Subject: Buffer station for small pins

Hello,

We are a small workshop that builds special machines to order. A customer who makes lamp parts needs an automatic buffer, with a loading and an unloading station, between his pin supply and his next machine. We will build one this year. Either side stops now and then for a few minutes, and the other must keep working.

The pieces are ISO 2338 pins, 3 mm across and 12 mm long, give or take 0.5 mm in length. They arrive loose, washed and dry. From loading on they must travel singly, upright and in order, because the operators look at them on the way and take samples by place. Please rate the handling for 10 g a piece. We need one pin every 3 seconds, and room for the two stations to drift at least 80 pins apart. At the end of a shift it must run itself empty.

The machine has a floor space of 1.4 x 1.4 m, doors shut, under a 2 m duct. The floor there is a light platform, so keep it below 250 kg. The pins should pass between 1,000 and 1,250 mm above the floor, where a standing person can see and reach them.

The next machine stands on the right. It takes the pins one at a time through a hose of 6 mm outside and 4 mm bore, and its inlet is 900 mm above the floor. The hall is dry and heated. It has 230 V single phase, fused at 10 A, and air at 6 bar through 8 mm tube.

People work right beside it. An emergency stop must take the power off everything that moves, air included, and nothing may start again by itself. No moving part should be able to trap a finger; use the gaps of ISO 13854.

Bought parts should come from ordinary catalogues, so that the plant can replace them.

Regards

The designer's answer:

## What the drift of 80 pins asks for

Each pin needs its own upright place, and the two stations must step independently. A round table of 1.2 m would hold 148 places at 25.4 mm, but both stations would step together. Stacking the pins in a tube loses their single places. Loose carriers on a belt could queue, but they need stops and a return track.

I choose an endless chain with a holder on every second link and a drive at each station. Between the drives the chain runs in loops, and a carriage carries the inner wheels of both the front and the rear loops. When the loader gains on the unloader, the rear loops grow and the front ones shrink by the same amount. Chain length stays constant, so the chain itself places the carriage, which needs no motor, cable or hose.

Eighty holders are 80 x 25.4 = 2,032 mm of chain. With two runs on the carriage it would have to travel 1,016 mm, which leaves no room for wheels at the ends. Four runs need 508 mm, and six need 339 mm. I take six and allow 430 mm between the stops. The limit sensors act about 20 mm before each stop, so 390 x 6 / 25.4 = 92 pins remain.

## Chain, holders and wheels

The chain is 08B-2, 652 pitches long, with its pins upright and a bent tab on every outer link. A single row would be held upright by only one toothed rim; two rows have two rims, 14 mm apart from middle to middle. Each of the 326 holders is a milled C45 block, 21 x 14 x 18 mm, that stands on its link's two pin heads. One M4 screw holds it to the tab. The nest is 3.1 mm wide and 6 mm deep, with a 4.5 mm countersink to catch the pin.

All 17 wheels have 25 teeth and a pitch diameter of 101.3 mm. Neighbouring columns stand one pitch diameter apart, so every run in the loops is parallel to the carriage's travel. Fifteen wheels idle on two 6001 bearings each. Acetal rails lie 0.5 mm under the two long outer runs.

One front idler stands on a slide with 60 mm of travel. This gives the slack to lay the endless chain round the wheels. The 25 mm of outward travel takes up 50 mm of wear, or 0.6 % of 8,280 mm.

## Turning a wheel by one holder

One holder is two teeth, or 28.8 degrees. That is 12.5 steps a turn, which rules out an ordinary cam indexer on the wheel's shaft. Each drive is a 3 N m closed-loop stepper with a 10:1 planetary gearbox.

Chain, holders and 10 g pieces weigh about 29 kg, and the wheels add the inertia of some 8 kg. A 25.4 mm step in 0.3 s needs 4 x 0.0254 / 0.3² = 1.13 m/s², so 42 N, or 2.1 N m at the wheel. With friction I estimate 6.3 N m, still to be tested. The gearbox is rated at 15 N m, and a coupling slips at that torque.

At slip the chain pulls 15 / 0.0507 = 296 N, so an idler with half a turn of chain pulls its post with about 600 N. A driven wheel pulls less, as one of its runs is slack, but I take the same 600 N. Its upper 6004 bearing has its centre 30.5 mm below the chain and 26 mm above the lower one. It carries 600 x 56.5 / 26 = 1,300 N.

## A carriage that can hit its stops

Six runs at 296 N can pull the carriage with 1,780 N. Its stops act 81 mm below the chain, which makes 144 N m. Four runners, 96 mm apart along the rails, share this at about 750 N each. If one stop touches first, 1,780 x 0.211 = 376 N m also twist the carriage, which adds 376 / (2 x 0.096) = 1,960 N sideways. Together these 2,710 N compare with a rating of 4,610 N.

The rails need level seats, so flat bars are welded to the frame and milled together afterwards. Grooves in the same bars take the stop tongues, out of reach of fingers.

A closed deck of 15 mm aluminium would weigh about 32 kg and lie only 7 mm under the moving carriage. Three separate plates leave at least 25 mm round it. They stand on a frame of welded 40 mm steel tube, with solid bushes where M8 screws would otherwise crush the tube.

## From loose pins to single pins

A bowl feeder sorts the pins. Their own weight then takes them down a hose that falls at 35 degrees or more; blowing them would need another timed valve. The price is height, as the hose must pass over the loading portal and the bowl's lip ends at 1,780 mm.

At the foot of the hose a shuttle takes one pin. Its rib rises from 11.4 to 12.6 mm under a roof at 12.8 mm. It therefore slips under the next pin when the first is 11.5 mm long, and still lifts it clear when the first is 12.5 mm long.

The bowl twists on three spring-steel leaves. I estimate its resonance near 60 Hz; the controller is tuned on the machine.

## Placing and taking

The pin's foot stands at the same height in the shuttle as in the holder, so one 25 mm lift serves both places. A 100 mm slide joins them. A coned cup pushes on the dome of the holder's screw and centres the holder, and a steel step 0.8 mm below the chain takes the 121 N of a jammed insertion.

The motions take 4 x 25 / 150 + 2 x 100 / 200 + 2 x 3 / 60 = 1.8 s. The shuttle and the chain move while the slide travels. The unloader lifts 10 mm, shifts 25 mm and drops the pin into the outlet hose. A sensor then checks that the holder is empty.

## How one machine gets made

For one machine no tooling pays. Plates are cut by laser and their seats routed in one set-up. Tubes and bars are sawn and drilled; posts, shafts and wheels are turned. The holders are the only real series, so they have plain outlines milled from bar. Chain, bearings, guides, pneumatics, gear motors and electrics come from catalogues.

## Wires, air and the stop circuit

All sensors but the pressure switch and the motors' encoders plug into two junction boxes, each with one trunk cable to the cabinet. Motor cables run in a foil sleeve. The emergency stop takes the torque off both drivers, opens the contactor for motors and feeder, and vents all cylinders. START resets it only if the contactor has really dropped out. The STOP button is gentler: the controller halts the machine only when both grippers have put down their pins.

## Building and servicing it

The frame is welded, milled and painted first. Guides, carriage and plates follow; the portal's legs go on the rear plate at the bench, because their screws come from below. Holders are screwed to the chain on the bench, where every tab is in reach. Then come stations, feeder, cabinet and rim. Holes through the frame tubes let a key reach the portal's screws later.

## Check against the brief

The guard and the filling scoop asked for below are not yet in the model that follows, and the scoop has still to be tried. Both hold up its release.

- **Drift of 80 pins:** to be tested with the magnet; about 92 between the sensors, and still 80 if neither acts more than 45 mm before its stop. At 3 s a pin, 92 last 4.6 minutes from end to end, and half that from the middle; the buyer must still say how long his stops last.
- **One pin in 3 s:** to be tested; 1.8 s of motion leaves 1.2 s for valves and switches.
- **Pins and order:** lengths of 11.5 to 12.5 mm fit, and each pin keeps its place. Sorting is to be tested; oily pins would only creep in the bowl.
- **10 g a piece:** met; the jaws press with 20 N, which at a friction of 0.1 holds 2 x 0.1 x 20 = 4 N against a weight of 0.1 N.
- **Floor space and height:** met without the guard, about 1,265 x 1,235 mm and 1,780 mm high. With its doors shut the guard must keep within 1,400 x 1,400 mm.
- **Mass:** 201 kg by estimate without the guard; to be checked with it.
- **Pin height:** met, tops at about 1,136 mm, or 1,161 mm when lifted, between 1,000 and 1,250 mm.
- **Outlet:** to be tested. The 6 mm hose fits and is free below the plate, at 1,010 mm. At a fall of 35 degrees it reaches an inlet up to 110 / tan 35° = 157 mm to the side, less what its bends take. About 59 mm of that lie under this machine, so the next machine must stand close; whether it can, with the guard between, is still to be asked of the buyer.
- **Supplies:** met, 650 W / 230 V = 2.8 A of the 10 A, and an 8 mm air inlet for units rated at 6 bar.
- **Running empty:** has its own button; to be tested.
- **Emergency stop:** provided for, to be tested; after it or a power cut, nothing may start again before START is pressed. The vented lift can sink 25 mm with about 0.8 kg on it, but these 0.8 x 9.81 = 7.8 N are far below the 75 N that ISO 14120 allows a powered guard. As the gripper's tips are narrow, the risk assessment must still cover them.
- **Finger traps:** missed. The carriage keeps 25 mm from the deck plates, but the chain runs open onto its wheels and the air slides are unguarded. I traded this for sight and reach; it needs a risk assessment and, before use, a clear hood over chain and stations and fixed panels below that leave the main switch in reach, with door switches in the emergency stop circuit. Each sample will then stop the machine, and the operator must press STOP and let it halt before he opens a door, as vented jaws can drop their pins; the buyer has yet to agree to this. The guard must stay under 250 - 201 = 49 kg.
- **Catalogue parts:** met for the bought parts, though the chain with its tabs must be ordered made up to length.

Two weak spots remain. Filling the bowl at 1,780 mm by hand would need a step, from which one can fall or hit the duct. A long-handled scoop must therefore come with the machine, to fill it from the floor; whether it tips well in the 220 mm under the duct has to be tried. After 0.6 % of wear the chain must be shortened.

design.py (build123d, millimetres) builds the pieces and their assembly, and ends with product, the parts list, where each made piece names the folder of its shop programs. Its other words: bodies: what moves as one, the first standing still; joins: how the copies of a body hold; joints: a tree, each at 0 in the pose drawn; stops: copies that meet at the end of a range; couples: gears, screws, belts and cables; cables: drawn only; order: each copy with the way it comes from, and how far; show: about six seconds of the product at work; bends: pressed aside as the other moves; yearly: how many are made in a year; spec: the ratings, loads, sizes and flows of such a product; drives: what moves each axis; tools: tool points with their payload; unit: two parts of one bought reducer or screw. Part 1 of 5:

FILE: design.py
"""Serpentine chain buffer with a bowl-fed loading station and an unloading station."""
import math
from collections import defaultdict, namedtuple
from contextlib import contextmanager

from build123d import *


UP, DOWN, RIGHT, LEFT, BACK, FRONT = (0, 0, 1), (0, 0, -1), (1, 0, 0), (-1, 0, 0), (0, 1, 0), (0, -1, 0)
BOTH = (-1, 1)
CUT = Mode.SUBTRACT
ON_BASE = (Align.CENTER, Align.CENTER, Align.MIN)
G18 = 9.73  # G1/8 port
THREAD_PITCH = {G18: 0.907, 3: 0.5, 4: 0.7, 5: 0.8, 6: 1.0, 8: 1.25, 12: 1.75}
CLEARANCE = {3: 3.4, 4: 4.5, 5: 5.5, 6: 6.6, 8: 9.0, 12: 13.5}
COUNTERBORE = {3: 6.5, 4: 8, 5: 10, 6: 11, 8: 15}
COUNTERSINK = {4: 9.0, 5: 11.2, 6: 13.5, 8: 18.0}  # ISO 10642 heads

# Frame
WIDTH, LENGTH = 780, 1020
TUBE, TUBE_R = 40, 4
TUBE_WALL, TAPPED_TUBE = 3, dict(wall=4, r=5)  # the thicker tube where M4 threads go into its wall
BUSH_D = 14  # solid bushes take the M8 screws, which would crush a hollow tube
HALF = TUBE / 2
FRAME_Z, LEG = 150, 780
SILL_Z = FRAME_Z + TUBE
RAIL_Z = SILL_Z + LEG
TOP_Z = RAIL_Z + TUBE
UPRIGHT_Y, UPRIGHT_X, CROSS_Y = 665, 317, 160
BEAM_W, BEAM_X, BEAM_Z = 60, (202, 612), 870
ARM_LENGTH, ARM_OFFSET = 330, 68  # outrigger arms
FOOT_INSET, FOOT_D, FOOT_H = 60, 80, 125
PACKING, PACKING_HOLE = (90, 70, 55), (8, 12)
VENT = 4  # vents in closed tubes

# Chain: ISO 606 08B-2, with a bent tab on every upper outer plate
PITCH, ROLLER, ROW, INNER_WIDTH, LINK_WIDTH = 12.7, 8.51, 13.92, 7.75, 11.3
PIN, PIN_LENGTH, PLATE_H, PLATE_T = 4.45, 31, 11.8, 1.5
TAB_W, TAB_FACE, TAB_HOLE_Z, TAB_TOP = 18, 8.9, (25.4 + ROW) / 2, 28  # ISO 606 K1 attachment
CHAIN_Z = 1096
HOLDER_L, HOLDER_W, HOLDER_H = 21, 14, 18
WORK_D, WORK_L, WORK_TOLERANCE, NEST_DEPTH = 3, 12, 0.5, 6  # the ISO 2338 pins that the holders carry
HOLDER_TOP = CHAIN_Z + PIN_LENGTH / 2 + HOLDER_H
REAR_HOLDERS, FRONT_HOLDERS = 151, 175  # from loader to unloader, and back
SUPPORT_Z = CHAIN_Z - PIN_LENGTH / 2 - 0.5

# Sprockets and the chain's way round them
TEETH, TOOTH_W, WHEEL_W, WHEEL_OD, WHEEL_HUB = 25, 7, 21, 106, 86
TOOTH_RELIEF, RELIEF_DEPTH = 1, 4
PITCH_R = PITCH / 2 / math.sin(math.pi / TEETH)
NEST_R = PITCH_R * math.cos(math.pi / TEETH)
STEP_ANGLE = 2 * 360 / TEETH
LOAD_X, FRONT_Y, REAR_Y = 100, 96, 905
UNLOAD_X, UNLOAD_Y = 1060, 742
COLUMN = [LOAD_X + 2 * PITCH_R * k for k in range(8)]
SPUR = UNLOAD_X - COLUMN[7] - 2 * PITCH_R
REAR_LOOP = ((2 * REAR_HOLDERS - 3.75 * TEETH) * PITCH - SPUR - (REAR_Y - UNLOAD_Y)) / 6
FRONT_LOOP = ((2 * FRONT_HOLDERS - 4.25 * TEETH) * PITCH - SPUR - (UNLOAD_Y - FRONT_Y) - (REAR_Y - FRONT_Y)) / 6
ROW_REAR, ROW_FRONT = REAR_Y - REAR_LOOP, FRONT_Y + FRONT_LOOP
Wheel = namedtuple("Wheel", "x y wrap on")
WHEELS = [
    *[Wheel(COLUMN[k], ROW_REAR, 180, "carriage") if k % 2 else Wheel(COLUMN[k], REAR_Y, -180, "frame") for k in range(7)],
    Wheel(COLUMN[7], UNLOAD_Y + 2 * PITCH_R, 90, "frame"),
    Wheel(UNLOAD_X, UNLOAD_Y, -180, "frame"),
    Wheel(COLUMN[7], UNLOAD_Y - 2 * PITCH_R, 90, "frame"),
    Wheel(COLUMN[6], FRONT_Y, -180, "take-up"),
    *[Wheel(COLUMN[k], ROW_FRONT, 180, "carriage") if k % 2 else Wheel(COLUMN[k], FRONT_Y, -180, "frame") for k in range(5, -1, -1)],
]
DRIVEN = {0: "chain", 8: "unloading wheel"}

# Deck plates, carriage and take-up
DECK_T = 15
DECK_Z = TOP_Z + DECK_T
GUIDE_OFFSET, GUIDE_Y, GUIDE_L, GUIDE_PITCH, GUIDE_H = 15, 215, 600, 40, 16  # size 15 miniature guides
GUIDE_HOLES = [GUIDE_PITCH * (k + 0.5) for k in range(GUIDE_L // GUIDE_PITCH)]
BED_X, BED_T, BED_SEAT, GUIDE_W = (-17.5, 22.5), 8, 6, 15  # a flat bar on each bearer, milled after welding
GUIDE_Z = TOP_Z + BED_SEAT
RUNNER_SPAN, RUNNER_HOLES = 96, (25, 20)
CARRIAGE_AT = Vector(COLUMN[3], (ROW_REAR + ROW_FRONT) / 2, GUIDE_Z + GUIDE_H)
CARRIAGE_T, CARRIAGE_X, CARRIAGE_L = 10, (-232, 246), 230  # it stays 25 from every deck plate, the finger gap of ISO 13854
BUFFER_RANGE = (-130, 300)
STOP_X, STOP_BODY, STOP_TONGUE, STOP_HOLES, STOP_GROOVE = -9, (12, 50, 12), (5, 20, 7.5), 34, (6, 6)
STOPS = [(x + STOP_X, CARRIAGE_AT.Y) for x in BEAM_X]
LIMIT, LIMIT_HOLES, MAGNET = (16, 30, 12), 12, (10, 10)  # the sensors feel the carriage's magnet some 20 before its stops
LIMITS = [Vector(BEAM_X[1] - BEAM_W / 2, CARRIAGE_AT.Y + end, TOP_Z - LIMIT[0] / 2) for end in BUFFER_RANGE]
MAGNET_AT = (LIMITS[0].X - LIMIT[2] / 2, CARRIAGE_AT.Y)
TAKE_UP_RANGE = (-25, 35)
SLIDE_W, SLIDE_T, SLIDE_Y, SLIDE_SLOT_X, SLIDE_CLAMP_Y = 64, CARRIAGE_AT.Z + CARRIAGE_T - DECK_Z, (-26, 112), 22, 67
JACK_Y, JACK_Z, JACK_BLOCK = 263, 10, (50, 15, 20)  # a socket goes over the jack screw's head
SUPPORT_L, SUPPORT_T, SUPPORT_FOOT, SUPPORT_HOLES = 640, 15, 12, 604
SUPPORT_SLOT, SUPPORT_WASHER = (14, 10), (6.4, 18, 1.6)  # the slot lets the acetal grow with warmth
SUPPORTS = [(LOAD_X - PITCH_R, 440), (COLUMN[6] + PITCH_R, 325)]
FRONT_BOLTS = [(HALF, 130), (BEAM_X[0], 130), (BEAM_X[1], 130), (WIDTH - HALF, 240), (62, HALF), (390, HALF), (718, HALF)]
REAR_BOLTS = [(HALF, 725), (BEAM_X[0], 955), (BEAM_X[1], 955), (62, LENGTH - HALF), (390, LENGTH - HALF), (718, LENGTH - HALF)]
OUTRIGGER_BOLTS = [(x, UNLOAD_Y + side * ARM_OFFSET) for x in (WIDTH - HALF, 900, 1080) for side in BOTH]
DECK_BOLTS = FRONT_BOLTS + REAR_BOLTS + OUTRIGGER_BOLTS

# Idlers on two 6001 bearings
POST_D, POST_GAP, CAP_D, CAP_T = 45, 18, 42, 4
SPIGOT_D, SPIGOT_L, NECK_D, CAP_BOSS = 16, 4, 17, 3
B6001, B6004 = (12, 17.1, 28, 8), (20, 27, 42, 12)  # bore, inner ring, outside, width
IDLER_SEAT = -7.5  # underside of the lower bearing, from the chain's middle

# Drives: shaft in two 6004 bearings, safety coupling, 10:1 gearbox, NEMA 23 motor
HOUSING_D, HOUSING_H = 88, 52
HOUSING_SPIGOT, HOUSING_PLAY, HOUSING_PCD, SPACER_L = 66, 0.1, 77, 14  # one bore in the deck centres both housing and lantern
DRIVE_SEAT = CHAIN_Z - WHEEL_W / 2 - 2 * (SPACER_L + B6004[3])
SHAFT_D, HOUSING_SEAT = 20.01, 41.98  # 20 k6 and 42 N7
SHAFT_L, SHAFT_TAIL, TAIL_D, KEY, KEY_L, KEY_Z = 69.5, 51, 14, 6, 14, 60.5  # DIN 6885 key
LANTERN_H, LANTERN_BORE, LANTERN_FLOOR, LANTERN_SPIGOT = 60, 62, 8, 4
GEARBOX_D, GEARBOX_L, GEARBOX_PILOT, GEARBOX_PCD, RATIO = 60, 79, 40, 52, 10
MOTOR_W, MOTOR_L, MOTOR_PILOT, MOTOR_HOLES, ENCODER_L = 57, 112, 38.1, 47.14, 22  # NEMA 23

# Rim
RIM_T, RIM_H, RIM_R = 3, 154, 3  # thickness and bend radius
FLARE, FLARE_Z, RIGHT_RIM_L = 25, 52, 580
RIM_TAB, RIM_TAB_H = (505, 570), 34
RIM_SCREW_Z = RAIL_Z + 18
FRONT_SCREWS = [HALF + (WIDTH - TUBE) * k / 9 for k in range(10)]
SIDE_SCREWS = [HALF + (LENGTH - TUBE) * k / 12 for k in range(13)]
LEFT_SCREWS, RIGHT_SCREWS = SIDE_SCREWS[:10] + SIDE_SCREWS[11:], SIDE_SCREWS[:7]
RATING_PLATE, RATING_AT = (85, 45, 0.8), (386, -RIM_T, 1095)

# Loading station
PORTAL_W, PORTAL_BAR, PORTAL_TOP, PORTAL_Y, PORTAL_R = 190, 30, 1292, 915, 6
PORTAL_LEG = PORTAL_TOP - PORTAL_BAR - DECK_Z
PORTAL_FEET = [(LOAD_X + side * (PORTAL_W - PORTAL_BAR) / 2, PORTAL_Y) for side in BOTH]
DOWEL, DOWEL_OFFSET, DOWEL_GRIP = 5, 9.5, 0.02
LIFT_STROKE, TRANSFER_STROKE, JAW_STROKE, SHUTTLE_STROKE, LOCATOR_STROKE = 25, 100, 3, 25, 15
PLACE_Y = REAR_Y + NEST_R
PICK_Y = PLACE_Y - TRANSFER_STROKE
FEED_Y = PICK_Y - SHUTTLE_STROKE
LIFT_BODY, LIFT_RODS, YOKE_T = (66, 30, 72), 46, 10
LIFT_AT = Vector(78, PORTAL_Y + (PORTAL_BAR + LIFT_BODY[1]) / 2, PORTAL_TOP - PORTAL_BAR)
ADAPTER_T, ADAPTER_HOLES, YOKE_HOLES = 6, (34, 54), 26
ADAPTER_AT = Vector(LOAD_X, LIFT_AT.Y, LIFT_AT.Z - 1 - YOKE_T - ADAPTER_T)
TRANSFER_W, TRANSFER_H, TRANSFER_CAP, SADDLE_L = 50, 26, 10, 36
TRANSFER_AT = Vector(LOAD_X, PICK_Y, ADAPTER_AT.Z)
GRIPPER, GRIPPER_HOLES, JAW_X, JAW_H, JAW_HOLES = (36, 30, 16), (22, 21), (3.5, 8.5), 13, (3.5, 10)
JAW_W, FINGER_LIP, FINGER_PLAY = 8, 1.5, 0.1
FINGER_W, FINGER_T, FINGER_REACH, FINGER_TIP, VEE = JAW_W + 2 * FINGER_LIP, 5, 5.2, 5, 1.2
JAW_GRIP = round(JAW_X[1] - FINGER_REACH + VEE - WORK_D / math.sqrt(2), 2)  # here the vees meet the pin, with stroke to spare
GRIP_Z = HOLDER_TOP + 1.5
LONG_FINGER = TRANSFER_AT.Z - TRANSFER_H - GRIPPER[2] - LIFT_STROKE - GRIP_Z
ESCAPEMENT_W, ESCAPEMENT_Y, ESCAPEMENT_HEAD = 30, (-12, 16, 36), 18
SHUTTLE_W, SHUTTLE_Y, SHUTTLE_PLAY, RIB_W, RIB_FILLET, RIB_ROOT = 12, (-52, 25), 0.2, 1.2, 4.5, 0.5
RIB_LOW, SHUTTLE_H, RAMP_ANGLE = WORK_L - WORK_TOLERANCE - 0.1, WORK_L + WORK_TOLERANCE + 0.1, 25  # from under the shortest pin to over the longest
SHUTTLE_Z = HOLDER_TOP - NEST_DEPTH
ESCAPEMENT_H = HOLDER_TOP + SHUTTLE_PLAY - DECK_Z
COVER_L, COVER_H, COVER_HOLES = 21.5, 18, 21
HOSE_D, HOSE_BORE, HOSE_SOCKET = 6, 4, 8  # in each socket a seated screw nips the hose by 0.25
CYLINDER_W, CYLINDER_BASE, CYLINDER_HOLES, ROD_OUT = 27.5, 35, 16, 4.5  # 12 mm compact cylinders
COUPLER_BODY, COUPLER_NECK, COUPLER_HEAD, COUPLER_OUT = (9, 17), (4, 6), (8, 4), 8  # diameter and length of each
SHUTTLE_HEAD, FORK_T, FORK_FLOOR, FORK_FLOAT, FORK_PLAY = 14, 5, 3.5, 0.5, 0.1
BRACKET, BRACKET_BORE = (30, 12, 121), 11
PUSHER_Z = SHUTTLE_Z + FORK_FLOOR + FORK_FLOAT + COUPLER_HEAD[0] / 2
PUSHER_Y = FEED_Y + SHUTTLE_Y[0] + FORK_T - COUPLER_NECK[1] - COUPLER_BODY[1] - COUPLER_OUT
BRACKET_Y = PUSHER_Y + BRACKET[1] / 2
CUP_D, CUP_L, CUP_MOUTH, CUP_TRAVEL = 10, 16, 7.4, 10
LOCATOR_Y = PLACE_Y + TAB_FACE + 0.7 + CUP_TRAVEL + CUP_L + ROD_OUT
LOCATOR_Z = CHAIN_Z + TAB_HOLE_Z
STAND_W, STAND_L, STAND_WALL, STAND_H = 30, 44, 22, 108
ANVIL_H = SUPPORT_Z - 0.3 - DECK_Z
EJECTOR, EJECTOR_X = (62, 20, 32), 124
FIBRE_Z, FIBRE_HEAD = HOLDER_TOP + 3, (3, 20)

# Unloading station
RAISE_STROKE, SHIFT_STROKE = 10, 25
MINI_W, MINI_BODY, MINI_H, MINI_BASE = 30, 14, 22, 39
SHORT_FINGER = 22
TAKE_X = UNLOAD_X + NEST_R
PILLAR_X, PILLAR_T, PILLAR_W, PILLAR_H, LEDGE = 1160, 15, 29.5, 122, (89, 103)
RAISE_AT = Vector(PILLAR_X, UNLOAD_Y, DECK_Z + PILLAR_H - MINI_BASE - RAISE_STROKE)
TAKE_Z = GRIP_Z + RAISE_STROKE + SHORT_FINGER + GRIPPER[2]
SHIFT_AT = Vector(PILLAR_X + MINI_H, UNLOAD_Y, TAKE_Z + MINI_H)
BACK_PLATE_T = 8
SENSOR_STAND, SENSOR_STAND_R, SENSOR_STAND_FOOT, SENSOR_FACE_R, PIN_SENSOR = (20, 25, 116), 75, 14, 62.5, (4, 35)
SENSOR_STAND_AT = Location((UNLOAD_X, UNLOAD_Y, DECK_Z), (0, 0, -STEP_ANGLE)) * Pos(SENSOR_STAND_R, 0)  # it faces the holder that has just been emptied

# Feeder
FEEDER_X, FEEDER_Y, POST_TOP = 142, 1065, 1659
POST_FOOT, POST_FOOT_HOLES = (96, 88, 8), (72, 64)
POST_HEAD, POST_HEAD_T = 92, 6
POST_TAB, STAY_Z, FEEDER_EARTH, POST_EARTH = 12, 1580, (0, 24), (36, 0)
LEVEL_SENSOR, LEVEL_SCREWS = (20, (-34, 10), 15), (-28, -16)  # from the hose's axis
TIE_AT = Vector(10, -HALF - 3, 1465)
MOUNT_D, MOUNT_H, MOUNT_PCD, MOUNT_ANGLE = 20, 20, 72, 30
FEEDER_Z = POST_TOP + MOUNT_H
SHROUD_D, SHROUD_H = 102, 55
SHROUD_WALL, SHROUD_BORE = 2, 90  # above the base the wall is thick, as the counter-mass to the bowl
BASE_T, SPRING_GAP, TOP_T, TOP_D = 12, 38, 8, 86
LEAF_T, LEAF_W, LEAF_L, LEAF_HOLES, LEAF_R, LEAF_ANGLE = 0.6, 8, 38, 30, 35, 20  # the leaves tune the bowl to about 60 Hz
SPRING_BLOCK_L, SPRING_BLOCK_W, SPRING_BLOCK_H, SPRING_SCREW = 20, 12, 8, 15
LEAF_CLAMP, STOP_PIN, STOP_PIN_PCD = ((-5.3, 3.4), 2), (8, 55), 72
ARMATURE, ARMATURE_HOLES, COIL_GAP, SHIM_T = (34, 24, 10), 24, 0.6, 0.5  # the shim is picked by a feeler before the shroud goes on
WINDING_Z, COIL_LEAD, LEAD_ANGLE, LEAD_HOLE, LEAD_CLIP = 7, Vector(0, -12.5), -36, (16, 3.5), 25
CLIP_AXIS, CLIP_SCREW, CLIP_T = 5.3, 11.5, 0.8  # DIN 3016 clip for a 6 mm cable
BOWL_D, BOWL_LIP_D, BOWL_H = 140, 148, 43
BOWL_FLOOR, TRACK_R, TRACK_W, TRACK_RISE, TRACK_HALVES = 8, 45, 8, 4, 5  # spiral track in half turns
GROOVE_OUT, GROOVE_DEPTH, GROOVE_ANGLE = 0.8, 1.5, 120  # a vee in the track keeps the pins by the wall
OUTLET_R = TRACK_R + TRACK_W * (TRACK_HALVES - 0.5) / 2 + GROOVE_OUT
SELECTOR_D, SELECTOR_ANGLE, SELECTOR_LEDGE = 40, 135, 4.4
FUNNEL_D, FUNNEL_L, FUNNEL_MOUTH, FUNNEL_CONE = 11, 15, 10.2, 13
BOWL_INSIDE = [(72, BOWL_H), (71.4, 36), (56, 30)]
BOWL_RELIEFS, RELIEF_H = [(64.5, 6, 192, 336), (62.5, 10, 196, 164), (57, 6, 194, 50)], 16  # radius, width, start and sweep of each pocket underneath
BOWL_DOWEL, BOWL_DOWELS = (4, 12), [(0, 26), (0, -22)]  # unequal, so that the bowl fits only with its outlet over the tube
BOWL_Z = FEEDER_Z + BASE_T + SPRING_GAP + TOP_T
FEED_TUBE_D, FEED_TUBE_L = 8, 110

# Cabinet, controls and air
CABINET_W, CABINET_D, CABINET_H, CABINET_T = 400, 175, 500, 1.5
CABINET_AT = Vector(261, 170, SILL_Z)
DOOR_D, DOOR_GAP, HINGE, LOCK = 20, 5, (190, -188), (-151, 247)
DOOR_BUFFER, DOOR_BUFFER_AT = (8, 22, 4.5), (-195, 68)
CABINET_BOLTS = [(CABINET_AT.X + side * 130, y) for side in BOTH for y in (HALF, CROSS_Y - 6)]
PANEL, PANEL_T, PANEL_Z, PANEL_HOLES, PANEL_OFF = (330, 430), 2, 256, (300, 410), 12
DIN_ROWS, DUCT_ROWS, DIN_L = (140, -32, -164), (45, -110), 300  # EN 60715 rails
FLOOR_GLANDS, BACK_GLANDS, GLAND_Z = (-85, 30), (-140, -50, -15, 66, 116, 155), 28
DUCT_SLOT, EARTH_GLAND_X, FRAME_EARTH = 20, -118, (175, CROSS_Y, FRAME_Z)
BUTTON_BOX, STOP_BOX, BOX_X, BOX_Z, BUTTON_PITCH = (148, 68, 48), (70, 68, 48), (308, 417), 936, 34
BUTTON_PLATE_T, BOX_OUTLET = 4, (14, 17)
AIR_AT, AIR_MODULE, AIR_D, AIR_H = Vector(625, -27, 867), 60, 46, 40
AIR_SCREWS = [(AIR_AT.X - AIR_MODULE / 2, AIR_AT.Z + side * 8) for side in BOTH]
DUMP_AT, DUMP, DUMP_HOLES, DUMP_COIL = Vector(WIDTH - HALF, 480, RAIL_Z), (40, 70, 36), (20, 44), (22, 28, 30)
VALVE_PITCH, MANIFOLD_T, MANIFOLD_H, MANIFOLD_END = 12, 30, 52, 12
LOADER_VALVES, UNLOADER_VALVES = 6, 3
LOADER_VALVES_AT = Vector(-RIM_T, 856, RIM_SCREW_Z)
UNLOADER_VALVES_AT = Vector(1068, UNLOAD_Y + ARM_OFFSET + HALF, RIM_SCREW_Z - 6)
JUNCTION, JUNCTION_HOLES = (86, 30, 44), [(-34, 0, side * 9) for side in BOTH]
JUNCTIONS = [Vector(57, LENGTH - TUBE, 858), Vector(885, UNLOAD_Y - ARM_OFFSET - HALF, RIM_SCREW_Z - 2)]
TIE_MOUNT, TIE_MOUNT_AT = (25, 25, 3), Vector(HALF, LENGTH - TUBE, 823)
TUBE_TIE_AT, RISER_TIE_Z = Vector(-63, 847, 1372), 819
TRUNK, TRUNK_WALL, TRUNK_TOP, LID_H, LID_SEAM = 25, 1.5, 775, 6, 0.6


# ---- Features that many pieces share

Bore = namedtuple("Bore", "at along d depth through tap sink head head_depth fit cone", defaults=(True, 0, 0, 0, 0, False, 90))
Bar = namedtuple("Bar", "axis at length w h wall r start end", defaults=(TUBE, TUBE, TUBE_WALL, TUBE_R, (0, 0), (0, 0)))
BAR_PLANES = {"X": Plane.YZ, "Y": Plane.ZX, "Z": Plane.XY}


def grid(dx, dy):
    return [(i * dx / 2, j * dy / 2) for i in BOTH for j in BOTH]


def pair(x, y, dx=0, dy=0):
    return [(x + side * dx / 2, y + side * dy / 2) for side in BOTH]


def circle_of(d, count, start=0):
    return [tuple(Vector(d / 2, 0).rotate(Axis.Z, start + 360 * k / count))[:2] for k in range(count)]


def level(spots, z, origin=(0, 0)):
    return [(x - origin[0], y - origin[1], z) for x, y, *_ in spots]


def aim(at, way, x_dir=None):
    return Plane(origin=Vector(at), x_dir=x_dir, z_dir=Vector(way)).location


def drilled(d, spots, along, depth, **more):
    return [Bore(tuple(at), along, d, depth, **more) for at in spots]


def clear(m, spots, along, depth, **more):
    return drilled(CLEARANCE[m], spots, along, depth, **more)


def sunk(m, spots, along, depth):
    return clear(m, spots, along, depth, sink=COUNTERSINK[m])


def tapped(m, spots, along, depth, through=False):
    return drilled(m, spots, along, depth, through=through, tap=m)


def core_of(hole):
    """Diameter and depth of what the drill leaves."""
    pitch = THREAD_PITCH[hole.tap] if hole.tap else 0
    return round(hole.d - pitch + 0.001, 1) if hole.tap else hole.d, hole.depth + (0 if hole.through else 3 * pitch)


def rod(d, at, along, length, mode=Mode.ADD):
    with Locations(aim(at, along)):
        Cylinder(d / 2, length, align=ON_BASE, mode=mode)


def block(x, y, z, mode=Mode.ADD):
    """Each of x, y and z is a centred size, or a pair from and to."""
    spans = [sorted(s) if isinstance(s, tuple) else (-s / 2, s / 2) for s in (x, y, z)]
    with Locations(tuple(a for a, _ in spans)):
        Box(*(b - a for a, b in spans), align=Align.MIN, mode=mode)


def drill(holes):
    patterns = defaultdict(list)
    for hole in holes:
        patterns[hole._replace(at=None, along=None)].append(aim(hole.at, hole.along))
    for hole, places in patterns.items():
        core, depth = core_of(hole)
        mouth = [(hole.head / 2, 0), (hole.head / 2, hole.head_depth), (hole.d / 2, hole.head_depth)] if hole.head else [(hole.d / 2, 0)]
        if hole.sink:
            mouth[-1:] = [(hole.sink / 2, hole.head_depth), (hole.d / 2, hole.head_depth + (hole.sink - hole.d) / 2 / math.tan(math.radians(hole.cone / 2)))]
        floor = [(0, depth)] if hole.through else [(core / 2, hole.depth), (core / 2, depth)] * bool(hole.tap) + [(0, depth + 0.3 * core)]
        tool = Solid.revolve(Face(Wire.make_polygon([(r, 0, z) for r, z in [(0, 0), *mouth, (hole.d / 2, hole.depth), *floor]])), 360, Axis.Z)
        with Locations(*places):
            add(tool, mode=CUT)


def outline(corners, plane=Plane.XY, radius=0):
    """A closed sketch; a third number rounds that corner."""
    with BuildSketch(plane, mode=Mode.PRIVATE) as sketch:
        with BuildLine():
            Polyline(*[c[:2] for c in corners], close=True)
        make_face()
        for x, y, r in [(*c, radius)[:3] for c in corners]:
            if r:
                fillet(sketch.vertices().sort_by_distance((x, y, 0))[0], r)
    return sketch.sketch


def pad(w, h, r, depth, plane=Plane.XY, at=(0, 0), mode=Mode.ADD):
    with BuildSketch(plane, mode=Mode.PRIVATE) as sketch:
        with Locations(at):
            RectangleRounded(w, h, r)
    extrude(sketch.sketch, amount=depth, dir=plane.z_dir, mode=mode)


def slot(length, width, depth, plane, at=(0, 0), rotation=90, mode=CUT):
    with BuildSketch(plane, mode=Mode.PRIVATE) as sketch:
        with Locations(at):
            SlotOverall(length, width, rotation=rotation)
    extrude(sketch.sketch, amount=depth, dir=plane.z_dir, mode=mode)


def turned(corners, mode=Mode.ADD):
    revolve(outline(corners, Plane.XZ), Axis.Z, mode=mode)


def plate(corners, thickness, holes=(), radius=0):
    with BuildPart() as part:
        extrude(outline(corners, radius=radius), amount=thickness, dir=UP)
        drill(holes)
    return part.part


def rectangle(x, y):
    (x0, x1), (y0, y1) = [s if isinstance(s, tuple) else (-s / 2, s / 2) for s in (x, y)]
    return [(x0, y0), (x1, y0), (x1, y1), (x0, y1)]


def sawn(bar, holes=()):
    """A length of tube or bar with its end cuts and holes."""
    plane, over = BAR_PLANES[bar.axis], max(bar.w, bar.h)
    with BuildPart() as part:
        with BuildSketch(plane.offset(-over)):
            RectangleRounded(bar.w, bar.h, bar.r) if bar.r else Rectangle(bar.w, bar.h)
            if bar.wall:
                RectangleRounded(bar.w - 2 * bar.wall, bar.h - 2 * bar.wall, bar.r - bar.wall, mode=CUT)
        extrude(amount=bar.length + 2 * over)
        for at, (mitre, bevel), keep in ((0, bar.start, Keep.TOP), (bar.length, bar.end, Keep.BOTTOM)):
            normal = plane.z_dir - plane.x_dir * math.tan(math.radians(mitre)) - plane.y_dir * math.tan(math.radians(bevel))
            split(bisect_by=Plane(plane.z_dir * at, z_dir=normal), keep=keep)
        drill(holes)
    return part.part


def disc(d, thickness, holes=()):
    with BuildPart() as part:
        Cylinder(d / 2, thickness, align=ON_BASE)
        drill(holes)
    return part.part


def ring(bore, outside, width):
    with BuildPart() as part:
        with BuildSketch():
            Circle(outside / 2)
            Circle(bore / 2, mode=CUT)
        extrude(amount=width)
    return part.part


# ---- Frame

FRONT_MITRES, REAR_MITRES = dict(start=(45, 0), end=(-45, 0)), dict(start=(-45, 0), end=(45, 0))
LEFT_MITRES, RIGHT_MITRES = dict(start=(0, 45), end=(0, -45)), dict(start=(0, -45), end=(0, 45))
BOTTOM_FRONT_RAIL = Bar("X", (HALF, HALF, FRAME_Z + HALF), WIDTH - TUBE, **FRONT_MITRES)
BOTTOM_REAR_RAIL = Bar("X", (HALF, LENGTH - HALF, FRAME_Z + HALF), WIDTH - TUBE, **REAR_MITRES)
BOTTOM_SIDE_RAIL = Bar("Y", (HALF, HALF, FRAME_Z + HALF), LENGTH - TUBE, **LEFT_MITRES)
CROSS_MEMBER = Bar("X", (TUBE, CROSS_Y, FRAME_Z + HALF), WIDTH - 2 * TUBE)
LEG_TUBE = Bar("Z", (HALF, LENGTH - HALF, SILL_Z), LEG)
STATION_LEG = LEG_TUBE._replace(**TAPPED_TUBE)
TOP_FRONT_RAIL = Bar("X", (HALF, HALF, RAIL_Z + HALF), WIDTH - TUBE, **FRONT_MITRES, **TAPPED_TUBE)
TOP_REAR_RAIL = Bar("X", (HALF, LENGTH - HALF, RAIL_Z + HALF), WIDTH - TUBE, **REAR_MITRES, **TAPPED_TUBE)
TOP_LEFT_RAIL = Bar("Y", (HALF, HALF, RAIL_Z + HALF), LENGTH - TUBE, **LEFT_MITRES, **TAPPED_TUBE)
TOP_RIGHT_RAIL = Bar("Y", (WIDTH - HALF, HALF, RAIL_Z + HALF), LENGTH - TUBE, **RIGHT_MITRES, **TAPPED_TUBE)
STATION_RAIL = Bar("Y", (HALF, UPRIGHT_Y + HALF, RAIL_Z - HALF), LENGTH - TUBE - UPRIGHT_Y - HALF)
BEARER = Bar("Y", (BEAM_X[0], TUBE, RAIL_Z + HALF), LENGTH - 2 * TUBE, h=BEAM_W)
HANGING_BEAM = Bar("Y", (BEAM_X[0], HALF, BEAM_Z), LENGTH - TUBE, h=BEAM_W, **FRONT_MITRES)
HANGER = Bar("Z", (BEAM_X[1], HALF, BEAM_Z), RAIL_Z - BEAM_Z, w=BEAM_W, start=(0, 45))
AIR_HANGER = HANGER._replace(**TAPPED_TUBE)
OUTRIGGER_ARM = Bar("X", (WIDTH, UNLOAD_Y - ARM_OFFSET, RAIL_Z + HALF), ARM_LENGTH, **TAPPED_TUBE)


def manifold_length(valves):
    return valves * VALVE_PITCH + 2 * MANIFOLD_END


def manifold_screws(valves):
    return [side * (manifold_length(valves) - MANIFOLD_END) / 2 for side in BOTH]


def on_bar(bar, spots):
    return [Vector(spot) - Vector(bar.at) for spot in spots]


def over(bar, spots):
    """Those of the spots that lie on this tube's top face."""
    along, across = (0, 1) if bar.axis == "X" else (1, 0)
    return [p for p in level(spots, HALF, bar.at) if abs(p[across]) < bar.h / 2 and 0 < p[along] < bar.length]


def bolt_holes(bar, bolts):
    """Seats for the bushes, countersunk for a weld that is dressed flush."""
    return drilled(BUSH_D, over(bar, bolts), DOWN, TUBE, sink=BUSH_D + 4)


def key_holes(bar):
    """A key reaches the portal's screws through these."""
    return clear(8, over(bar, PORTAL_FEET), DOWN, TUBE)


def wall_threads(bar, m, spots, along):
    return tapped(m, on_bar(bar, spots), along, bar.wall, True)


JUNCTION_SCREWS = [[at + hole for hole in JUNCTION_HOLES] for at in JUNCTIONS]
LIMIT_SCREWS = [at + spot for at in LIMITS for spot in pair(0, 0, dy=LIMIT_HOLES)]
DUMP_SCREWS = [DUMP_AT + spot for spot in pair(0, 0, *DUMP_HOLES)]
BOTTOM_FRONT_RAIL_HOLES = bolt_holes(BOTTOM_FRONT_RAIL, CABINET_BOLTS)
BOTTOM_SIDE_RAIL_HOLES = clear(12, [(0, y - HALF, -HALF) for y in (FOOT_INSET, LENGTH - FOOT_INSET)], UP, TUBE_WALL)
CROSS_MEMBER_HOLES = bolt_holes(CROSS_MEMBER, CABINET_BOLTS) + clear(6, on_bar(CROSS_MEMBER, [FRAME_EARTH]), UP, TUBE_WALL)
LEG_HOLES = drilled(VENT, [(0, HALF, TUBE)], FRONT, STATION_LEG.wall)
STATION_LEG_HOLES = LEG_HOLES + wall_threads(STATION_LEG, 4, JUNCTION_SCREWS[0] + [TIE_MOUNT_AT], BACK)
TOP_FRONT_RAIL_HOLES = bolt_holes(TOP_FRONT_RAIL, DECK_BOLTS) + wall_threads(TOP_FRONT_RAIL, 4, [(x, 0, RIM_SCREW_Z) for x in FRONT_SCREWS], BACK)
TOP_REAR_RAIL_HOLES = bolt_holes(TOP_REAR_RAIL, DECK_BOLTS)
LEFT_HOLES = LEFT_SCREWS + [LOADER_VALVES_AT.Y + y for y in manifold_screws(LOADER_VALVES)]
TOP_LEFT_RAIL_HOLES = bolt_holes(TOP_LEFT_RAIL, DECK_BOLTS) + key_holes(TOP_LEFT_RAIL) + wall_threads(TOP_LEFT_RAIL, 4, [(0, y, RIM_SCREW_Z) for y in LEFT_HOLES], RIGHT)
TOP_RIGHT_RAIL_HOLES = (bolt_holes(TOP_RIGHT_RAIL, DECK_BOLTS) + wall_threads(TOP_RIGHT_RAIL, 4, [(WIDTH, y, RIM_SCREW_Z) for y in RIGHT_SCREWS], LEFT)
                        + wall_threads(TOP_RIGHT_RAIL, 4, DUMP_SCREWS, UP))
STATION_RAIL_HOLES = key_holes(STATION_RAIL)
BEARER_HOLES = (bolt_holes(BEARER, DECK_BOLTS) + key_holes(BEARER) + wall_threads(BEARER, 3, [at + (BEAM_X[0] - BEAM_X[1], 0) for at in LIMIT_SCREWS], RIGHT)
                + drilled(5, [(GUIDE_OFFSET, GUIDE_Y - TUBE + y, HALF) for y in GUIDE_HOLES], DOWN, TUBE_WALL))  # the rail bed's tap runs out into these
HANGING_BEAM_HOLES = drilled(VENT, [(0, TUBE, -HALF)], UP, TUBE_WALL) + key_holes(HANGING_BEAM)
AIR_HANGER_HOLES = wall_threads(AIR_HANGER, 4, [(x, 0, z) for x, z in AIR_SCREWS], BACK)
OUTRIGGER_ARM_HOLES = (bolt_holes(OUTRIGGER_ARM, DECK_BOLTS) + wall_threads(OUTRIGGER_ARM, 4, JUNCTION_SCREWS[1], BACK)
                       + wall_threads(OUTRIGGER_ARM, 4, [UNLOADER_VALVES_AT + (x, -2 * ARM_OFFSET, 0) for x in manifold_screws(UNLOADER_VALVES)], FRONT))
WELD_BUSH_HOLES = tapped(8, [(0, 0, TUBE)], DOWN, 14)
PACKING_BLOCK = Bar("X", (0, 0, 0), PACKING[0], PACKING[1], PACKING[2], 0, 0)
PACKING_BLOCK_HOLES = drilled(PACKING_HOLE[0], [(PACKING[0] / 2, -PACKING[1] / 2, 0)], BACK, PACKING_HOLE[1], through=False)
RAIL_BED = Bar("Y", (0, 0, 0), GUIDE_L, BED_T, BED_X[1] - BED_X[0], 0, 0)
BED_AT = Vector(sum(BED_X) / 2, GUIDE_Y, TOP_Z + BED_T / 2)
BED_SHOULDER = GUIDE_OFFSET - GUIDE_W / 2 - BED_AT.X
STOP_GROOVE_AT, STOP_GROOVE_L = (STOP_X - BED_AT.X, CARRIAGE_AT.Y + sum(BUFFER_RANGE) / 2 - GUIDE_Y), BUFFER_RANGE[1] - BUFFER_RANGE[0] + STOP_TONGUE[1]
RAIL_BED_HOLES = tapped(3, [(GUIDE_OFFSET - BED_AT.X, y, BED_SEAT - BED_T / 2) for y in GUIDE_HOLES], DOWN, BED_SEAT, True)


def make_bottom_front_rail():
    return sawn(BOTTOM_FRONT_RAIL, BOTTOM_FRONT_RAIL_HOLES)


def make_bottom_rear_rail():
    return sawn(BOTTOM_REAR_RAIL)


def make_bottom_side_rail():
    return sawn(BOTTOM_SIDE_RAIL, BOTTOM_SIDE_RAIL_HOLES)


def make_cross_member():
    return sawn(CROSS_MEMBER, CROSS_MEMBER_HOLES)


def make_leg():
    return sawn(LEG_TUBE, LEG_HOLES)


def make_station_leg():
    return sawn(STATION_LEG, STATION_LEG_HOLES)


def make_top_front_rail():
    return sawn(TOP_FRONT_RAIL, TOP_FRONT_RAIL_HOLES)


def make_top_rear_rail():
    return sawn(TOP_REAR_RAIL, TOP_REAR_RAIL_HOLES)


def make_top_left_rail():
    return sawn(TOP_LEFT_RAIL, TOP_LEFT_RAIL_HOLES)


def make_top_right_rail():
    return sawn(TOP_RIGHT_RAIL, TOP_RIGHT_RAIL_HOLES)


def make_station_rail():
    return sawn(STATION_RAIL, STATION_RAIL_HOLES)


def make_bearer():
    return sawn(BEARER, BEARER_HOLES)


def make_rail_bed():
    """Both beds get their seat and shoulder in one set-up of the welded frame; the ends of the groove stop the carriage."""
    with BuildPart() as part:
        add(sawn(RAIL_BED))
        block((BED_SHOULDER, RAIL_BED.h), (0, GUIDE_L), (BED_SEAT - BED_T / 2, BED_T), CUT)
        slot(STOP_GROOVE_L, STOP_GROOVE[0], -STOP_GROOVE[1], Plane.XY.offset(BED_T / 2), STOP_GROOVE_AT)
        drill(RAIL_BED_HOLES)
    return part.part


def make_hanging_beam():
    return sawn(HANGING_BEAM, HANGING_BEAM_HOLES)


def make_hanger():
    return sawn(HANGER)


def make_air_hanger():
    return sawn(AIR_HANGER, AIR_HANGER_HOLES)


def make_outrigger_arm():
    return sawn(OUTRIGGER_ARM, OUTRIGGER_ARM_HOLES)


def make_weld_bush():
    return disc(BUSH_D, TUBE, WELD_BUSH_HOLES)


def make_packing_block():
    return sawn(PACKING_BLOCK, PACKING_BLOCK_HOLES)


def box_screws(size):
    return [(side * (size[0] / 2 - 16), side * (size[1] / 2 - 16)) for side in BOTH]


BUTTON_PLATE_X = BEAM_X[0] + BEAM_W / 2
BOX_SCREWS = [(x + dx, dz) for x, size in zip(BOX_X, (BUTTON_BOX, STOP_BOX)) for dx, dz in box_screws(size)]


def make_button_plate():
    corners = rectangle((0, BOX_X[1] + STOP_BOX[0] / 2 - 4 - BUTTON_PLATE_X), (4 - STOP_BOX[1] / 2, RAIL_Z - BOX_Z))
    return plate(corners, BUTTON_PLATE_T, clear(4, level(BOX_SCREWS, 0, (BUTTON_PLATE_X, 0)), UP, BUTTON_PLATE_T))


# ---- Rim


def make_front_rim():
    side = WIDTH + RIM_T
    corners = [(-RIM_T, 0), (side, 0), (side, FLARE_Z), (side + FLARE, FLARE_Z + FLARE), (side + FLARE, RIM_H), (-RIM_T, RIM_H)]
    return plate(corners, RIM_T, clear(4, [(x, RIM_SCREW_Z - RAIL_Z, 0) for x in FRONT_SCREWS], UP, RIM_T))


def make_left_rim():
    return plate(rectangle((0, LENGTH), (0, RIM_H)), RIM_T, clear(4, [(y, RIM_SCREW_Z - RAIL_Z, 0) for y in LEFT_HOLES], UP, RIM_T))


def make_right_rim():
    """Flares out to clear the last run, and rises to a tab before the corner wheel."""
    knee, outer = RIM_T * math.tan(math.pi / 8), RIM_R + RIM_T
    top = RIM_H + RIM_TAB_H
    section = [(0, 0), (RIM_T, 0), (RIM_T, FLARE_Z, RIM_R), (RIM_T + FLARE, FLARE_Z + FLARE, outer), (RIM_T + FLARE, top),
               (FLARE, top), (FLARE, FLARE_Z + FLARE + knee, RIM_R), (0, FLARE_Z + knee, outer)]
    with BuildPart() as part:
        extrude(outline(section, Plane.XZ), amount=RIGHT_RIM_L, dir=BACK)
        extrude(outline(right_rim_edge(RIM_H), Plane.YZ), amount=2 * FLARE, dir=RIGHT, mode=Mode.INTERSECT)
        drill(clear(4, [(0, y, RIM_SCREW_Z - RAIL_Z) for y in RIGHT_SCREWS], RIGHT, RIM_T))
    return part.part


def right_rim_edge(height):
    return [(0, 0), (RIGHT_RIM_L, 0), (RIGHT_RIM_L, height, 3), (RIM_TAB[1], height, 2), (RIM_TAB[1], height + RIM_TAB_H, 8),
            (RIM_TAB[0], height + RIM_TAB_H, 8), (RIM_TAB[0], height, 2), (0, height)]


def make_rating_plate():
    return plate(rectangle(*RATING_PLATE[:2]), RATING_PLATE[2], radius=3)


# ---- Deck plates, carriage and take-up


def post_seats(wheels, thickness, origin=(0, 0)):
    return clear(8, level(wheels, thickness, origin), DOWN, thickness, head=SPIGOT_D, head_depth=SPIGOT_L + 0.5)


def deck_holes(m, spots, origin=(0, 0)):
    return clear(m, level(spots, DECK_T, origin), DOWN, DECK_T)


def deck_threads(m, spots, origin=(0, 0)):
    return tapped(m, level(spots, DECK_T, origin), DOWN, DECK_T, True)


LOADER, UNLOADER = (LOAD_X, REAR_Y), (UNLOAD_X, UNLOAD_Y)
SUPPORT_SCREWS = [pair(x, y, dy=SUPPORT_HOLES) for x, y in SUPPORTS]
CLAMP_SCREWS, JACK_SCREWS = pair(COLUMN[6], FRONT_Y + SLIDE_CLAMP_Y, 2 * SLIDE_SLOT_X), pair(COLUMN[6], JACK_Y, 32)
STAND_SCREWS = [pair(LOAD_X, y, 16) for y in (BRACKET_Y, FEED_Y + 2, LOCATOR_Y - 30)]
DOWELS = [(x + DOWEL_OFFSET, y + DOWEL_OFFSET) for x, y in PORTAL_FEET]
POST_SCREWS = [(FEEDER_X + x, FEEDER_Y + y) for x, y in grid(*POST_FOOT_HOLES)]
PILLAR_SCREWS = pair(PILLAR_X - PILLAR_T / 2, UNLOAD_Y, dy=16)
SENSOR_STAND_SCREWS = [tuple((SENSOR_STAND_AT * Pos(at)).position) for at in pair(0, 0, dy=SENSOR_STAND_FOOT)]
POST_EARTH_AT = (FEEDER_X + POST_EARTH[0], FEEDER_Y + POST_EARTH[1])
DRIVE_SEAT_HOLES = drilled(HOUSING_SPIGOT, [(0, 0, DECK_T)], DOWN, DECK_T, fit=True) + deck_holes(6, circle_of(HOUSING_PCD, 4))
FRONT_PLATE_HOLES = (deck_holes(8, FRONT_BOLTS) + post_seats(WHEELS[12::2], DECK_T)
                     + deck_threads(6, [SUPPORT_SCREWS[0][0], SUPPORT_SCREWS[1][0], *CLAMP_SCREWS, *JACK_SCREWS]))
REAR_PLATE_HOLES = (deck_holes(8, REAR_BOLTS, LOADER) + sunk(8, level(PORTAL_FEET, 0, LOADER), UP, DECK_T) + post_seats(WHEELS[2:7:2], DECK_T, LOADER) + DRIVE_SEAT_HOLES
                    + deck_threads(6, [SUPPORT_SCREWS[0][1]], LOADER) + deck_threads(8, POST_SCREWS, LOADER) + deck_holes(6, sum(STAND_SCREWS, [POST_EARTH_AT]), LOADER)
                    + drilled(DOWEL - DOWEL_GRIP, level(DOWELS, DECK_T, LOADER), DOWN, DECK_T, fit=True))
OUTRIGGER_PLATE_HOLES = (deck_holes(8, OUTRIGGER_BOLTS + [(TAKE_X + SHIFT_STROKE, UNLOAD_Y)], UNLOADER) + post_seats(WHEELS[7:10:2], DECK_T, UNLOADER)
                         + DRIVE_SEAT_HOLES + deck_threads(6, [SUPPORT_SCREWS[1][1]], UNLOADER) + deck_holes(6, PILLAR_SCREWS + SENSOR_STAND_SCREWS, UNLOADER))
RUNNERS = [(x + GUIDE_OFFSET, CARRIAGE_AT.Y + side * RUNNER_SPAN / 2) for x in BEAM_X for side in BOTH]
RUNNER_SCREWS = [(x + dx, y + dy) for x, y in RUNNERS for dx, dy in grid(*RUNNER_HOLES)]
STOP_SCREWS = [at for x, y in STOPS for at in pair(x, y, dy=STOP_HOLES)]
CARRIAGE_PLATE_HOLES = (post_seats([w for w in WHEELS if w.on == "carriage"], CARRIAGE_T, tuple(CARRIAGE_AT))
                        + clear(3, level(RUNNER_SCREWS, CARRIAGE_T, tuple(CARRIAGE_AT)), DOWN, CARRIAGE_T, head=COUNTERBORE[3], head_depth=3.5)
                        + clear(6, level(STOP_SCREWS, CARRIAGE_T, tuple(CARRIAGE_AT)), DOWN, CARRIAGE_T)
                        + drilled(MAGNET[0] + 0.1, level([MAGNET_AT], CARRIAGE_T, tuple(CARRIAGE_AT)), DOWN, CARRIAGE_T))
CARRIAGE_STOP_HOLES = tapped(6, level(pair(0, 0, dy=STOP_HOLES), 0), DOWN, STOP_BODY[2], True)
TAKE_UP_SLIDE_HOLES = post_seats([(0, 0)], SLIDE_T) + tapped(6, [(0, SLIDE_Y[1], JACK_Z)], FRONT, 16, True)
JACK_BAR = Bar("X", (0, 0, 0), JACK_BLOCK[0], JACK_BLOCK[1], JACK_BLOCK[2], 0, 0)
JACK_BLOCK_HOLES = (clear(6, level(JACK_SCREWS, JACK_BLOCK[2] / 2, (COLUMN[6] - JACK_BLOCK[0] / 2, JACK_Y)), DOWN, JACK_BLOCK[2])
                    + drilled(6.2, [(JACK_BLOCK[0] / 2, JACK_BLOCK[1] / 2, JACK_Z - JACK_BLOCK[2] / 2)], FRONT, JACK_BLOCK[1]))


def deck_plate(corners, origin, holes):
    return plate([p[:2] for p in level(corners, 0, origin)], DECK_T, holes, 8)


def take_up_slot(x, y, width, side):
    """A slot that gives the take-up its travel."""
    with BuildSketch(mode=Mode.PRIVATE) as sketch:
        with Locations((x, y + side * sum(TAKE_UP_RANGE) / 2)):
            SlotCenterToCenter(TAKE_UP_RANGE[1] - TAKE_UP_RANGE[0], width, rotation=90)
    return sketch.sketch


def make_front_plate():
    with BuildPart() as part:
        add(deck_plate([(2, 2), (WIDTH - 2, 2), (WIDTH - 2, 280), (676, 280), (676, 160), (2, 160)], (0, 0), FRONT_PLATE_HOLES))
        extrude(take_up_slot(COLUMN[6], FRONT_Y, 16, 1), amount=DECK_T, mode=CUT)
    return part.part


def make_rear_plate():
    return deck_plate([(2, 685), (145, 685), (145, 876), (WIDTH - 2, 876), (WIDTH - 2, LENGTH), (FEEDER_X + 53, LENGTH), (FEEDER_X + 53, FEEDER_Y + 48),
                       (FEEDER_X - 53, FEEDER_Y + 48), (FEEDER_X - 53, LENGTH), (2, LENGTH)], LOADER, REAR_PLATE_HOLES)


def make_outrigger_plate():
    edge = [(WIDTH - TUBE, 132), (845, 132), (890, 87), (1110, 87), (1168, 29)]
    return deck_plate([(x, UNLOAD_Y - y) for x, y in edge] + [(x, UNLOAD_Y + y) for x, y in edge[::-1]], UNLOADER, OUTRIGGER_PLATE_HOLES)


def make_carriage_plate():
    return plate(rectangle(CARRIAGE_X, CARRIAGE_L), CARRIAGE_T, CARRIAGE_PLATE_HOLES, 8)


def make_carriage_stop():
    """Hangs under the carriage; its tongue runs in the bed's groove, which no finger enters."""
    with BuildPart() as part:
        pad(*STOP_BODY[:2], 2, -STOP_BODY[2])
        slot(STOP_TONGUE[1], STOP_TONGUE[0], -STOP_TONGUE[2], Plane.XY.offset(-STOP_BODY[2]), mode=Mode.ADD)
        drill(CARRIAGE_STOP_HOLES)
    return part.part


def make_take_up_slide():
    with BuildPart() as part:
        extrude(outline(rectangle(SLIDE_W, SLIDE_Y), radius=5), amount=SLIDE_T, dir=UP)
        for side in BOTH:
            extrude(take_up_slot(side * SLIDE_SLOT_X, SLIDE_CLAMP_Y, 6.2, -1), amount=SLIDE_T, mode=CUT)
        with BuildSketch():  # room for the jack screw
            with Locations((0, 62)):
                SlotOverall(72, 9, rotation=90)
        extrude(amount=SLIDE_T, mode=CUT)
        drill(TAKE_UP_SLIDE_HOLES)
    return part.part


def make_jack_block():
    return sawn(JACK_BAR, JACK_BLOCK_HOLES)


CHAIN_SUPPORT_HOLES = drilled(SUPPORT_SLOT[1], [(SUPPORT_HOLES / 2, 0, SUPPORT_T / 2)], BACK, SUPPORT_FOOT)


def chain_support_blank():
    end, top = SUPPORT_L / 2, SUPPORT_Z - DECK_Z
    half = [(end - 48, SUPPORT_FOOT, 4), (end - 40, 0), (end, 0), (end, SUPPORT_FOOT), (end - 34, SUPPORT_FOOT, 4), (end - 34, top - 6, 4), (end - 64, top)]
    return plate(half + [(-x, *rest) for x, *rest in half[::-1]], SUPPORT_T)

def make_chain_support():
    """A wear rail on edge under each long run, with a ramp at both ends; one foot is fixed and the other slides."""
    with BuildPart() as part:
        add(chain_support_blank())
        slot(*SUPPORT_SLOT, -SUPPORT_FOOT, Plane.XZ, (-SUPPORT_HOLES / 2, SUPPORT_T / 2), 0)
        drill(CHAIN_SUPPORT_HOLES)
    return part.part


# ---- Holders, sprockets and idlers

HOLDER_FACE = TAB_FACE - PLATE_T
HOLDER_HOLES = (drilled(WORK_D + 0.1, [(0, 0, HOLDER_H)], DOWN, NEST_DEPTH, through=False, sink=4.5)
                + tapped(4, [(0, HOLDER_FACE, TAB_HOLE_Z - PIN_LENGTH / 2)], FRONT, 8))


def make_holder():
    """Stands on the two pin heads of its link, which keep it from turning about its screw."""
    return plate(rectangle(HOLDER_L, (HOLDER_FACE - HOLDER_W, HOLDER_FACE)), HOLDER_H, HOLDER_HOLES)


def tooth_gap():
    """ISO 606 gap form for the 08B roller."""
    seat, flank, angle = 0.505 * ROLLER, 0.12 * ROLLER * (TEETH + 2), 65
    centre, way = Vector(PITCH_R, 0), Vector(-1, 0).rotate(Axis.Z, -angle)
    upper = [centre + way * (seat + flank) - way.rotate(Axis.Z, turn) * flank for turn in (0, 6, 12)]
    lower = [Vector(p.X, -p.Y) for p in upper]
    with BuildSketch(mode=Mode.PRIVATE) as gap:
        with BuildLine():
            ThreePointArc(upper[0], (PITCH_R - seat, 0), lower[0])
            ThreePointArc(*lower)
            Line(lower[2], upper[2])
            ThreePointArc(*upper[::-1])
        make_face()
    return gap.sketch


def sprocket(bore):
    tip, face, inner, gap = WHEEL_OD / 2, WHEEL_W / 2, WHEEL_W / 2 - TOOTH_W, tooth_gap()
    row = [(WHEEL_HUB / 2, inner), (tip - RELIEF_DEPTH, inner), (tip, inner + TOOTH_RELIEF), (tip, face - TOOTH_RELIEF), (tip - RELIEF_DEPTH, face)]
    with BuildPart() as part:
        turned([(r, -z) for r, z in row[::-1]] + row + bore[::-1])
        with BuildSketch():
            with PolarLocations(0, TEETH):
                add(gap)
        extrude(amount=WHEEL_W, both=True, mode=CUT)
    return part.part


IDLER_BORE = [(14.49, -WHEEL_W / 2), (13.99, 0.5 - WHEEL_W / 2), (13.99, IDLER_SEAT + 2 * B6001[3]), (12, IDLER_SEAT + 2 * B6001[3]), (12, WHEEL_W / 2)]  # 28 M7
IDLER_GROOVE, HOUSING_GROOVE = (29.4, 1.3), (44.5, 1.85)  # DIN 472
DRIVE_BORE = [(10.51, -WHEEL_W / 2), (10.01, 0.5 - WHEEL_W / 2), (10.01, WHEEL_W / 2)]  # 20 H7
KEYWAY_TOP, KEYSEAT_DEPTH = 12.8, 3.5  # DIN 6885


def make_idler_sprocket():
    with BuildPart() as part:
        add(sprocket(IDLER_BORE))
        rod(IDLER_GROOVE[0], (0, 0, IDLER_SEAT), DOWN, IDLER_GROOVE[1], CUT)
    return part.part


def make_drive_sprocket():
    with BuildPart() as part:
        add(sprocket(DRIVE_BORE))
        block((0, KEYWAY_TOP), KEY, WHEEL_W, CUT)
    return part.part


def post_profile(foot_z):
    """From the pilot up to the axle's end."""
    seat, body, axle, pilot = CHAIN_Z + IDLER_SEAT - foot_z, CHAIN_Z - POST_GAP - foot_z, B6001[0] / 2 - 0.005, SPIGOT_D / 2 - 0.02
    top = seat + 2 * B6001[3] - 0.5
    return [(pilot - 0.5, -SPIGOT_L), (pilot, 0.5 - SPIGOT_L), (pilot, 0), (POST_D / 2 - 0.5, 0), (POST_D / 2, 0.5), (POST_D / 2, body - 1), (POST_D / 2 - 1, body),
            (NECK_D / 2, body), (NECK_D / 2, seat), (axle, seat), (axle, top - 0.5), (axle - 0.5, top)]


def post_holes(foot_z):
    return tapped(8, [(0, 0, -SPIGOT_L)], UP, 18) + tapped(6, [(0, 0, post_profile(foot_z)[-1][1])], DOWN, 11)


def solid_round(profile, holes=()):
    with BuildPart() as part:
        turned([(0, profile[0][1]), *profile, (0, profile[-1][1])])
        drill(holes)
    return part.part


def make_idler_post():
    return solid_round(post_profile(DECK_Z), post_holes(DECK_Z))


def make_carriage_post():
    return solid_round(post_profile(DECK_Z + SLIDE_T), post_holes(DECK_Z + SLIDE_T))


CAP_H = CAP_BOSS + CAP_T
CAP_PROFILE = [(NECK_D / 2, 0), (NECK_D / 2, CAP_BOSS), (CAP_D / 2, CAP_BOSS), (CAP_D / 2, CAP_H - 0.8), (CAP_D / 2 - 0.8, CAP_H)]
WHEEL_CAP_HOLES = sunk(6, [(0, 0, CAP_H)], DOWN, CAP_H)


def make_wheel_cap():
    return solid_round(CAP_PROFILE, WHEEL_CAP_HOLES)


# ---- Drives

HOUSING_PILOT = (HOUSING_SPIGOT - HOUSING_PLAY) / 2
HOUSING_PROFILE = [(HOUSING_PILOT - 0.5, -6), (HOUSING_PILOT, -5.5), (HOUSING_PILOT, 0), (HOUSING_D / 2, 0), (HOUSING_D / 2, HOUSING_H - 1), (HOUSING_D / 2 - 1, HOUSING_H)]
HOUSING_BORE = [(18, -6), (18, DRIVE_SEAT - DECK_Z), (HOUSING_SEAT / 2, DRIVE_SEAT - DECK_Z), (HOUSING_SEAT / 2, HOUSING_H - 0.8), (HOUSING_SEAT / 2 + 0.8, HOUSING_H)]
HOUSING_CLIP_Z = DRIVE_SEAT - DECK_Z + 2 * B6004[3] + SPACER_L
DRIVE_HOUSING_HOLES = tapped(6, level(circle_of(HOUSING_PCD, 4), 0), UP, 18)
SHAFT_PROFILE = [(TAIL_D / 2 - 0.5, -SHAFT_TAIL), (TAIL_D / 2, 0.5 - SHAFT_TAIL), (TAIL_D / 2, -5), (13, -5), (13, 0),
                 (SHAFT_D / 2, 0), (SHAFT_D / 2, SHAFT_L - 0.5), (SHAFT_D / 2 - 0.5, SHAFT_L)]
DRIVE_SHAFT_HOLES = tapped(6, [(0, 0, SHAFT_L)], DOWN, 11)
SPACER_BORE, SPACER_D = 20.1, 26
LANTERN_TOP = LANTERN_H + LANTERN_SPIGOT
LANTERN_PROFILE = [(HOUSING_D / 2 - 1, 0), (HOUSING_D / 2, 1), (HOUSING_D / 2, LANTERN_H), (HOUSING_PILOT, LANTERN_H), (HOUSING_PILOT, LANTERN_TOP - 0.5), (HOUSING_PILOT - 0.5, LANTERN_TOP)]
LANTERN_INSIDE = [(GEARBOX_PILOT / 2 + 0.015, 0), (GEARBOX_PILOT / 2 + 0.015, LANTERN_FLOOR), (LANTERN_BORE / 2, LANTERN_FLOOR), (LANTERN_BORE / 2, LANTERN_TOP - 0.5), (LANTERN_BORE / 2 + 0.5, LANTERN_TOP)]
KEY_WAY_IN = tuple(Vector(-1, 0).rotate(Axis.Z, -45))
MOTOR_LANTERN_HOLES = (clear(6, level(circle_of(HOUSING_PCD, 4), 0), UP, LANTERN_H) + clear(5, level(circle_of(GEARBOX_PCD, 4, 45), 0), UP, LANTERN_FLOOR)
                       + drilled(10, [(*circle_of(HOUSING_D, 1, -45)[0], z) for z in (16, 48)], KEY_WAY_IN, 14))


def make_drive_housing():
    with BuildPart() as part:
        turned(HOUSING_PROFILE + HOUSING_BORE[::-1])
        rod(HOUSING_GROOVE[0], (0, 0, HOUSING_CLIP_Z), UP, HOUSING_GROOVE[1], CUT)
        drill(DRIVE_HOUSING_HOLES)
    return part.part


def make_drive_shaft():
    with BuildPart() as part:
        add(solid_round(SHAFT_PROFILE, DRIVE_SHAFT_HOLES))
        with BuildSketch(Plane.YZ.offset(B6004[0] / 2 - KEYSEAT_DEPTH)):
            with Locations((0, KEY_Z)):
                SlotOverall(KEY_L, KEY, rotation=90)
        extrude(amount=KEY, mode=CUT)
    return part.part


def make_shaft_spacer():
    return ring(SPACER_BORE, SPACER_D, SPACER_L)


def make_motor_lantern():
    """Carries the gearbox under the deck; two cross holes reach the coupling's clamp screws."""
    with BuildPart() as part:
        turned(LANTERN_PROFILE + LANTERN_INSIDE[::-1])
        drill(MOTOR_LANTERN_HOLES)
    return part.part


# ---- Loading station

PORTAL_LEG_BAR = Bar("Z", (0, 0, 0), PORTAL_LEG, PORTAL_BAR, PORTAL_BAR, 0, 0)
PORTAL_LEG_HOLES = (tapped(8, [(0, 0, 0)], UP, 18) + tapped(8, [(0, 0, PORTAL_LEG)], DOWN, 18)
                    + drilled(DOWEL + 0.1, [(DOWEL_OFFSET, DOWEL_OFFSET, 0)], UP, 10, through=False))
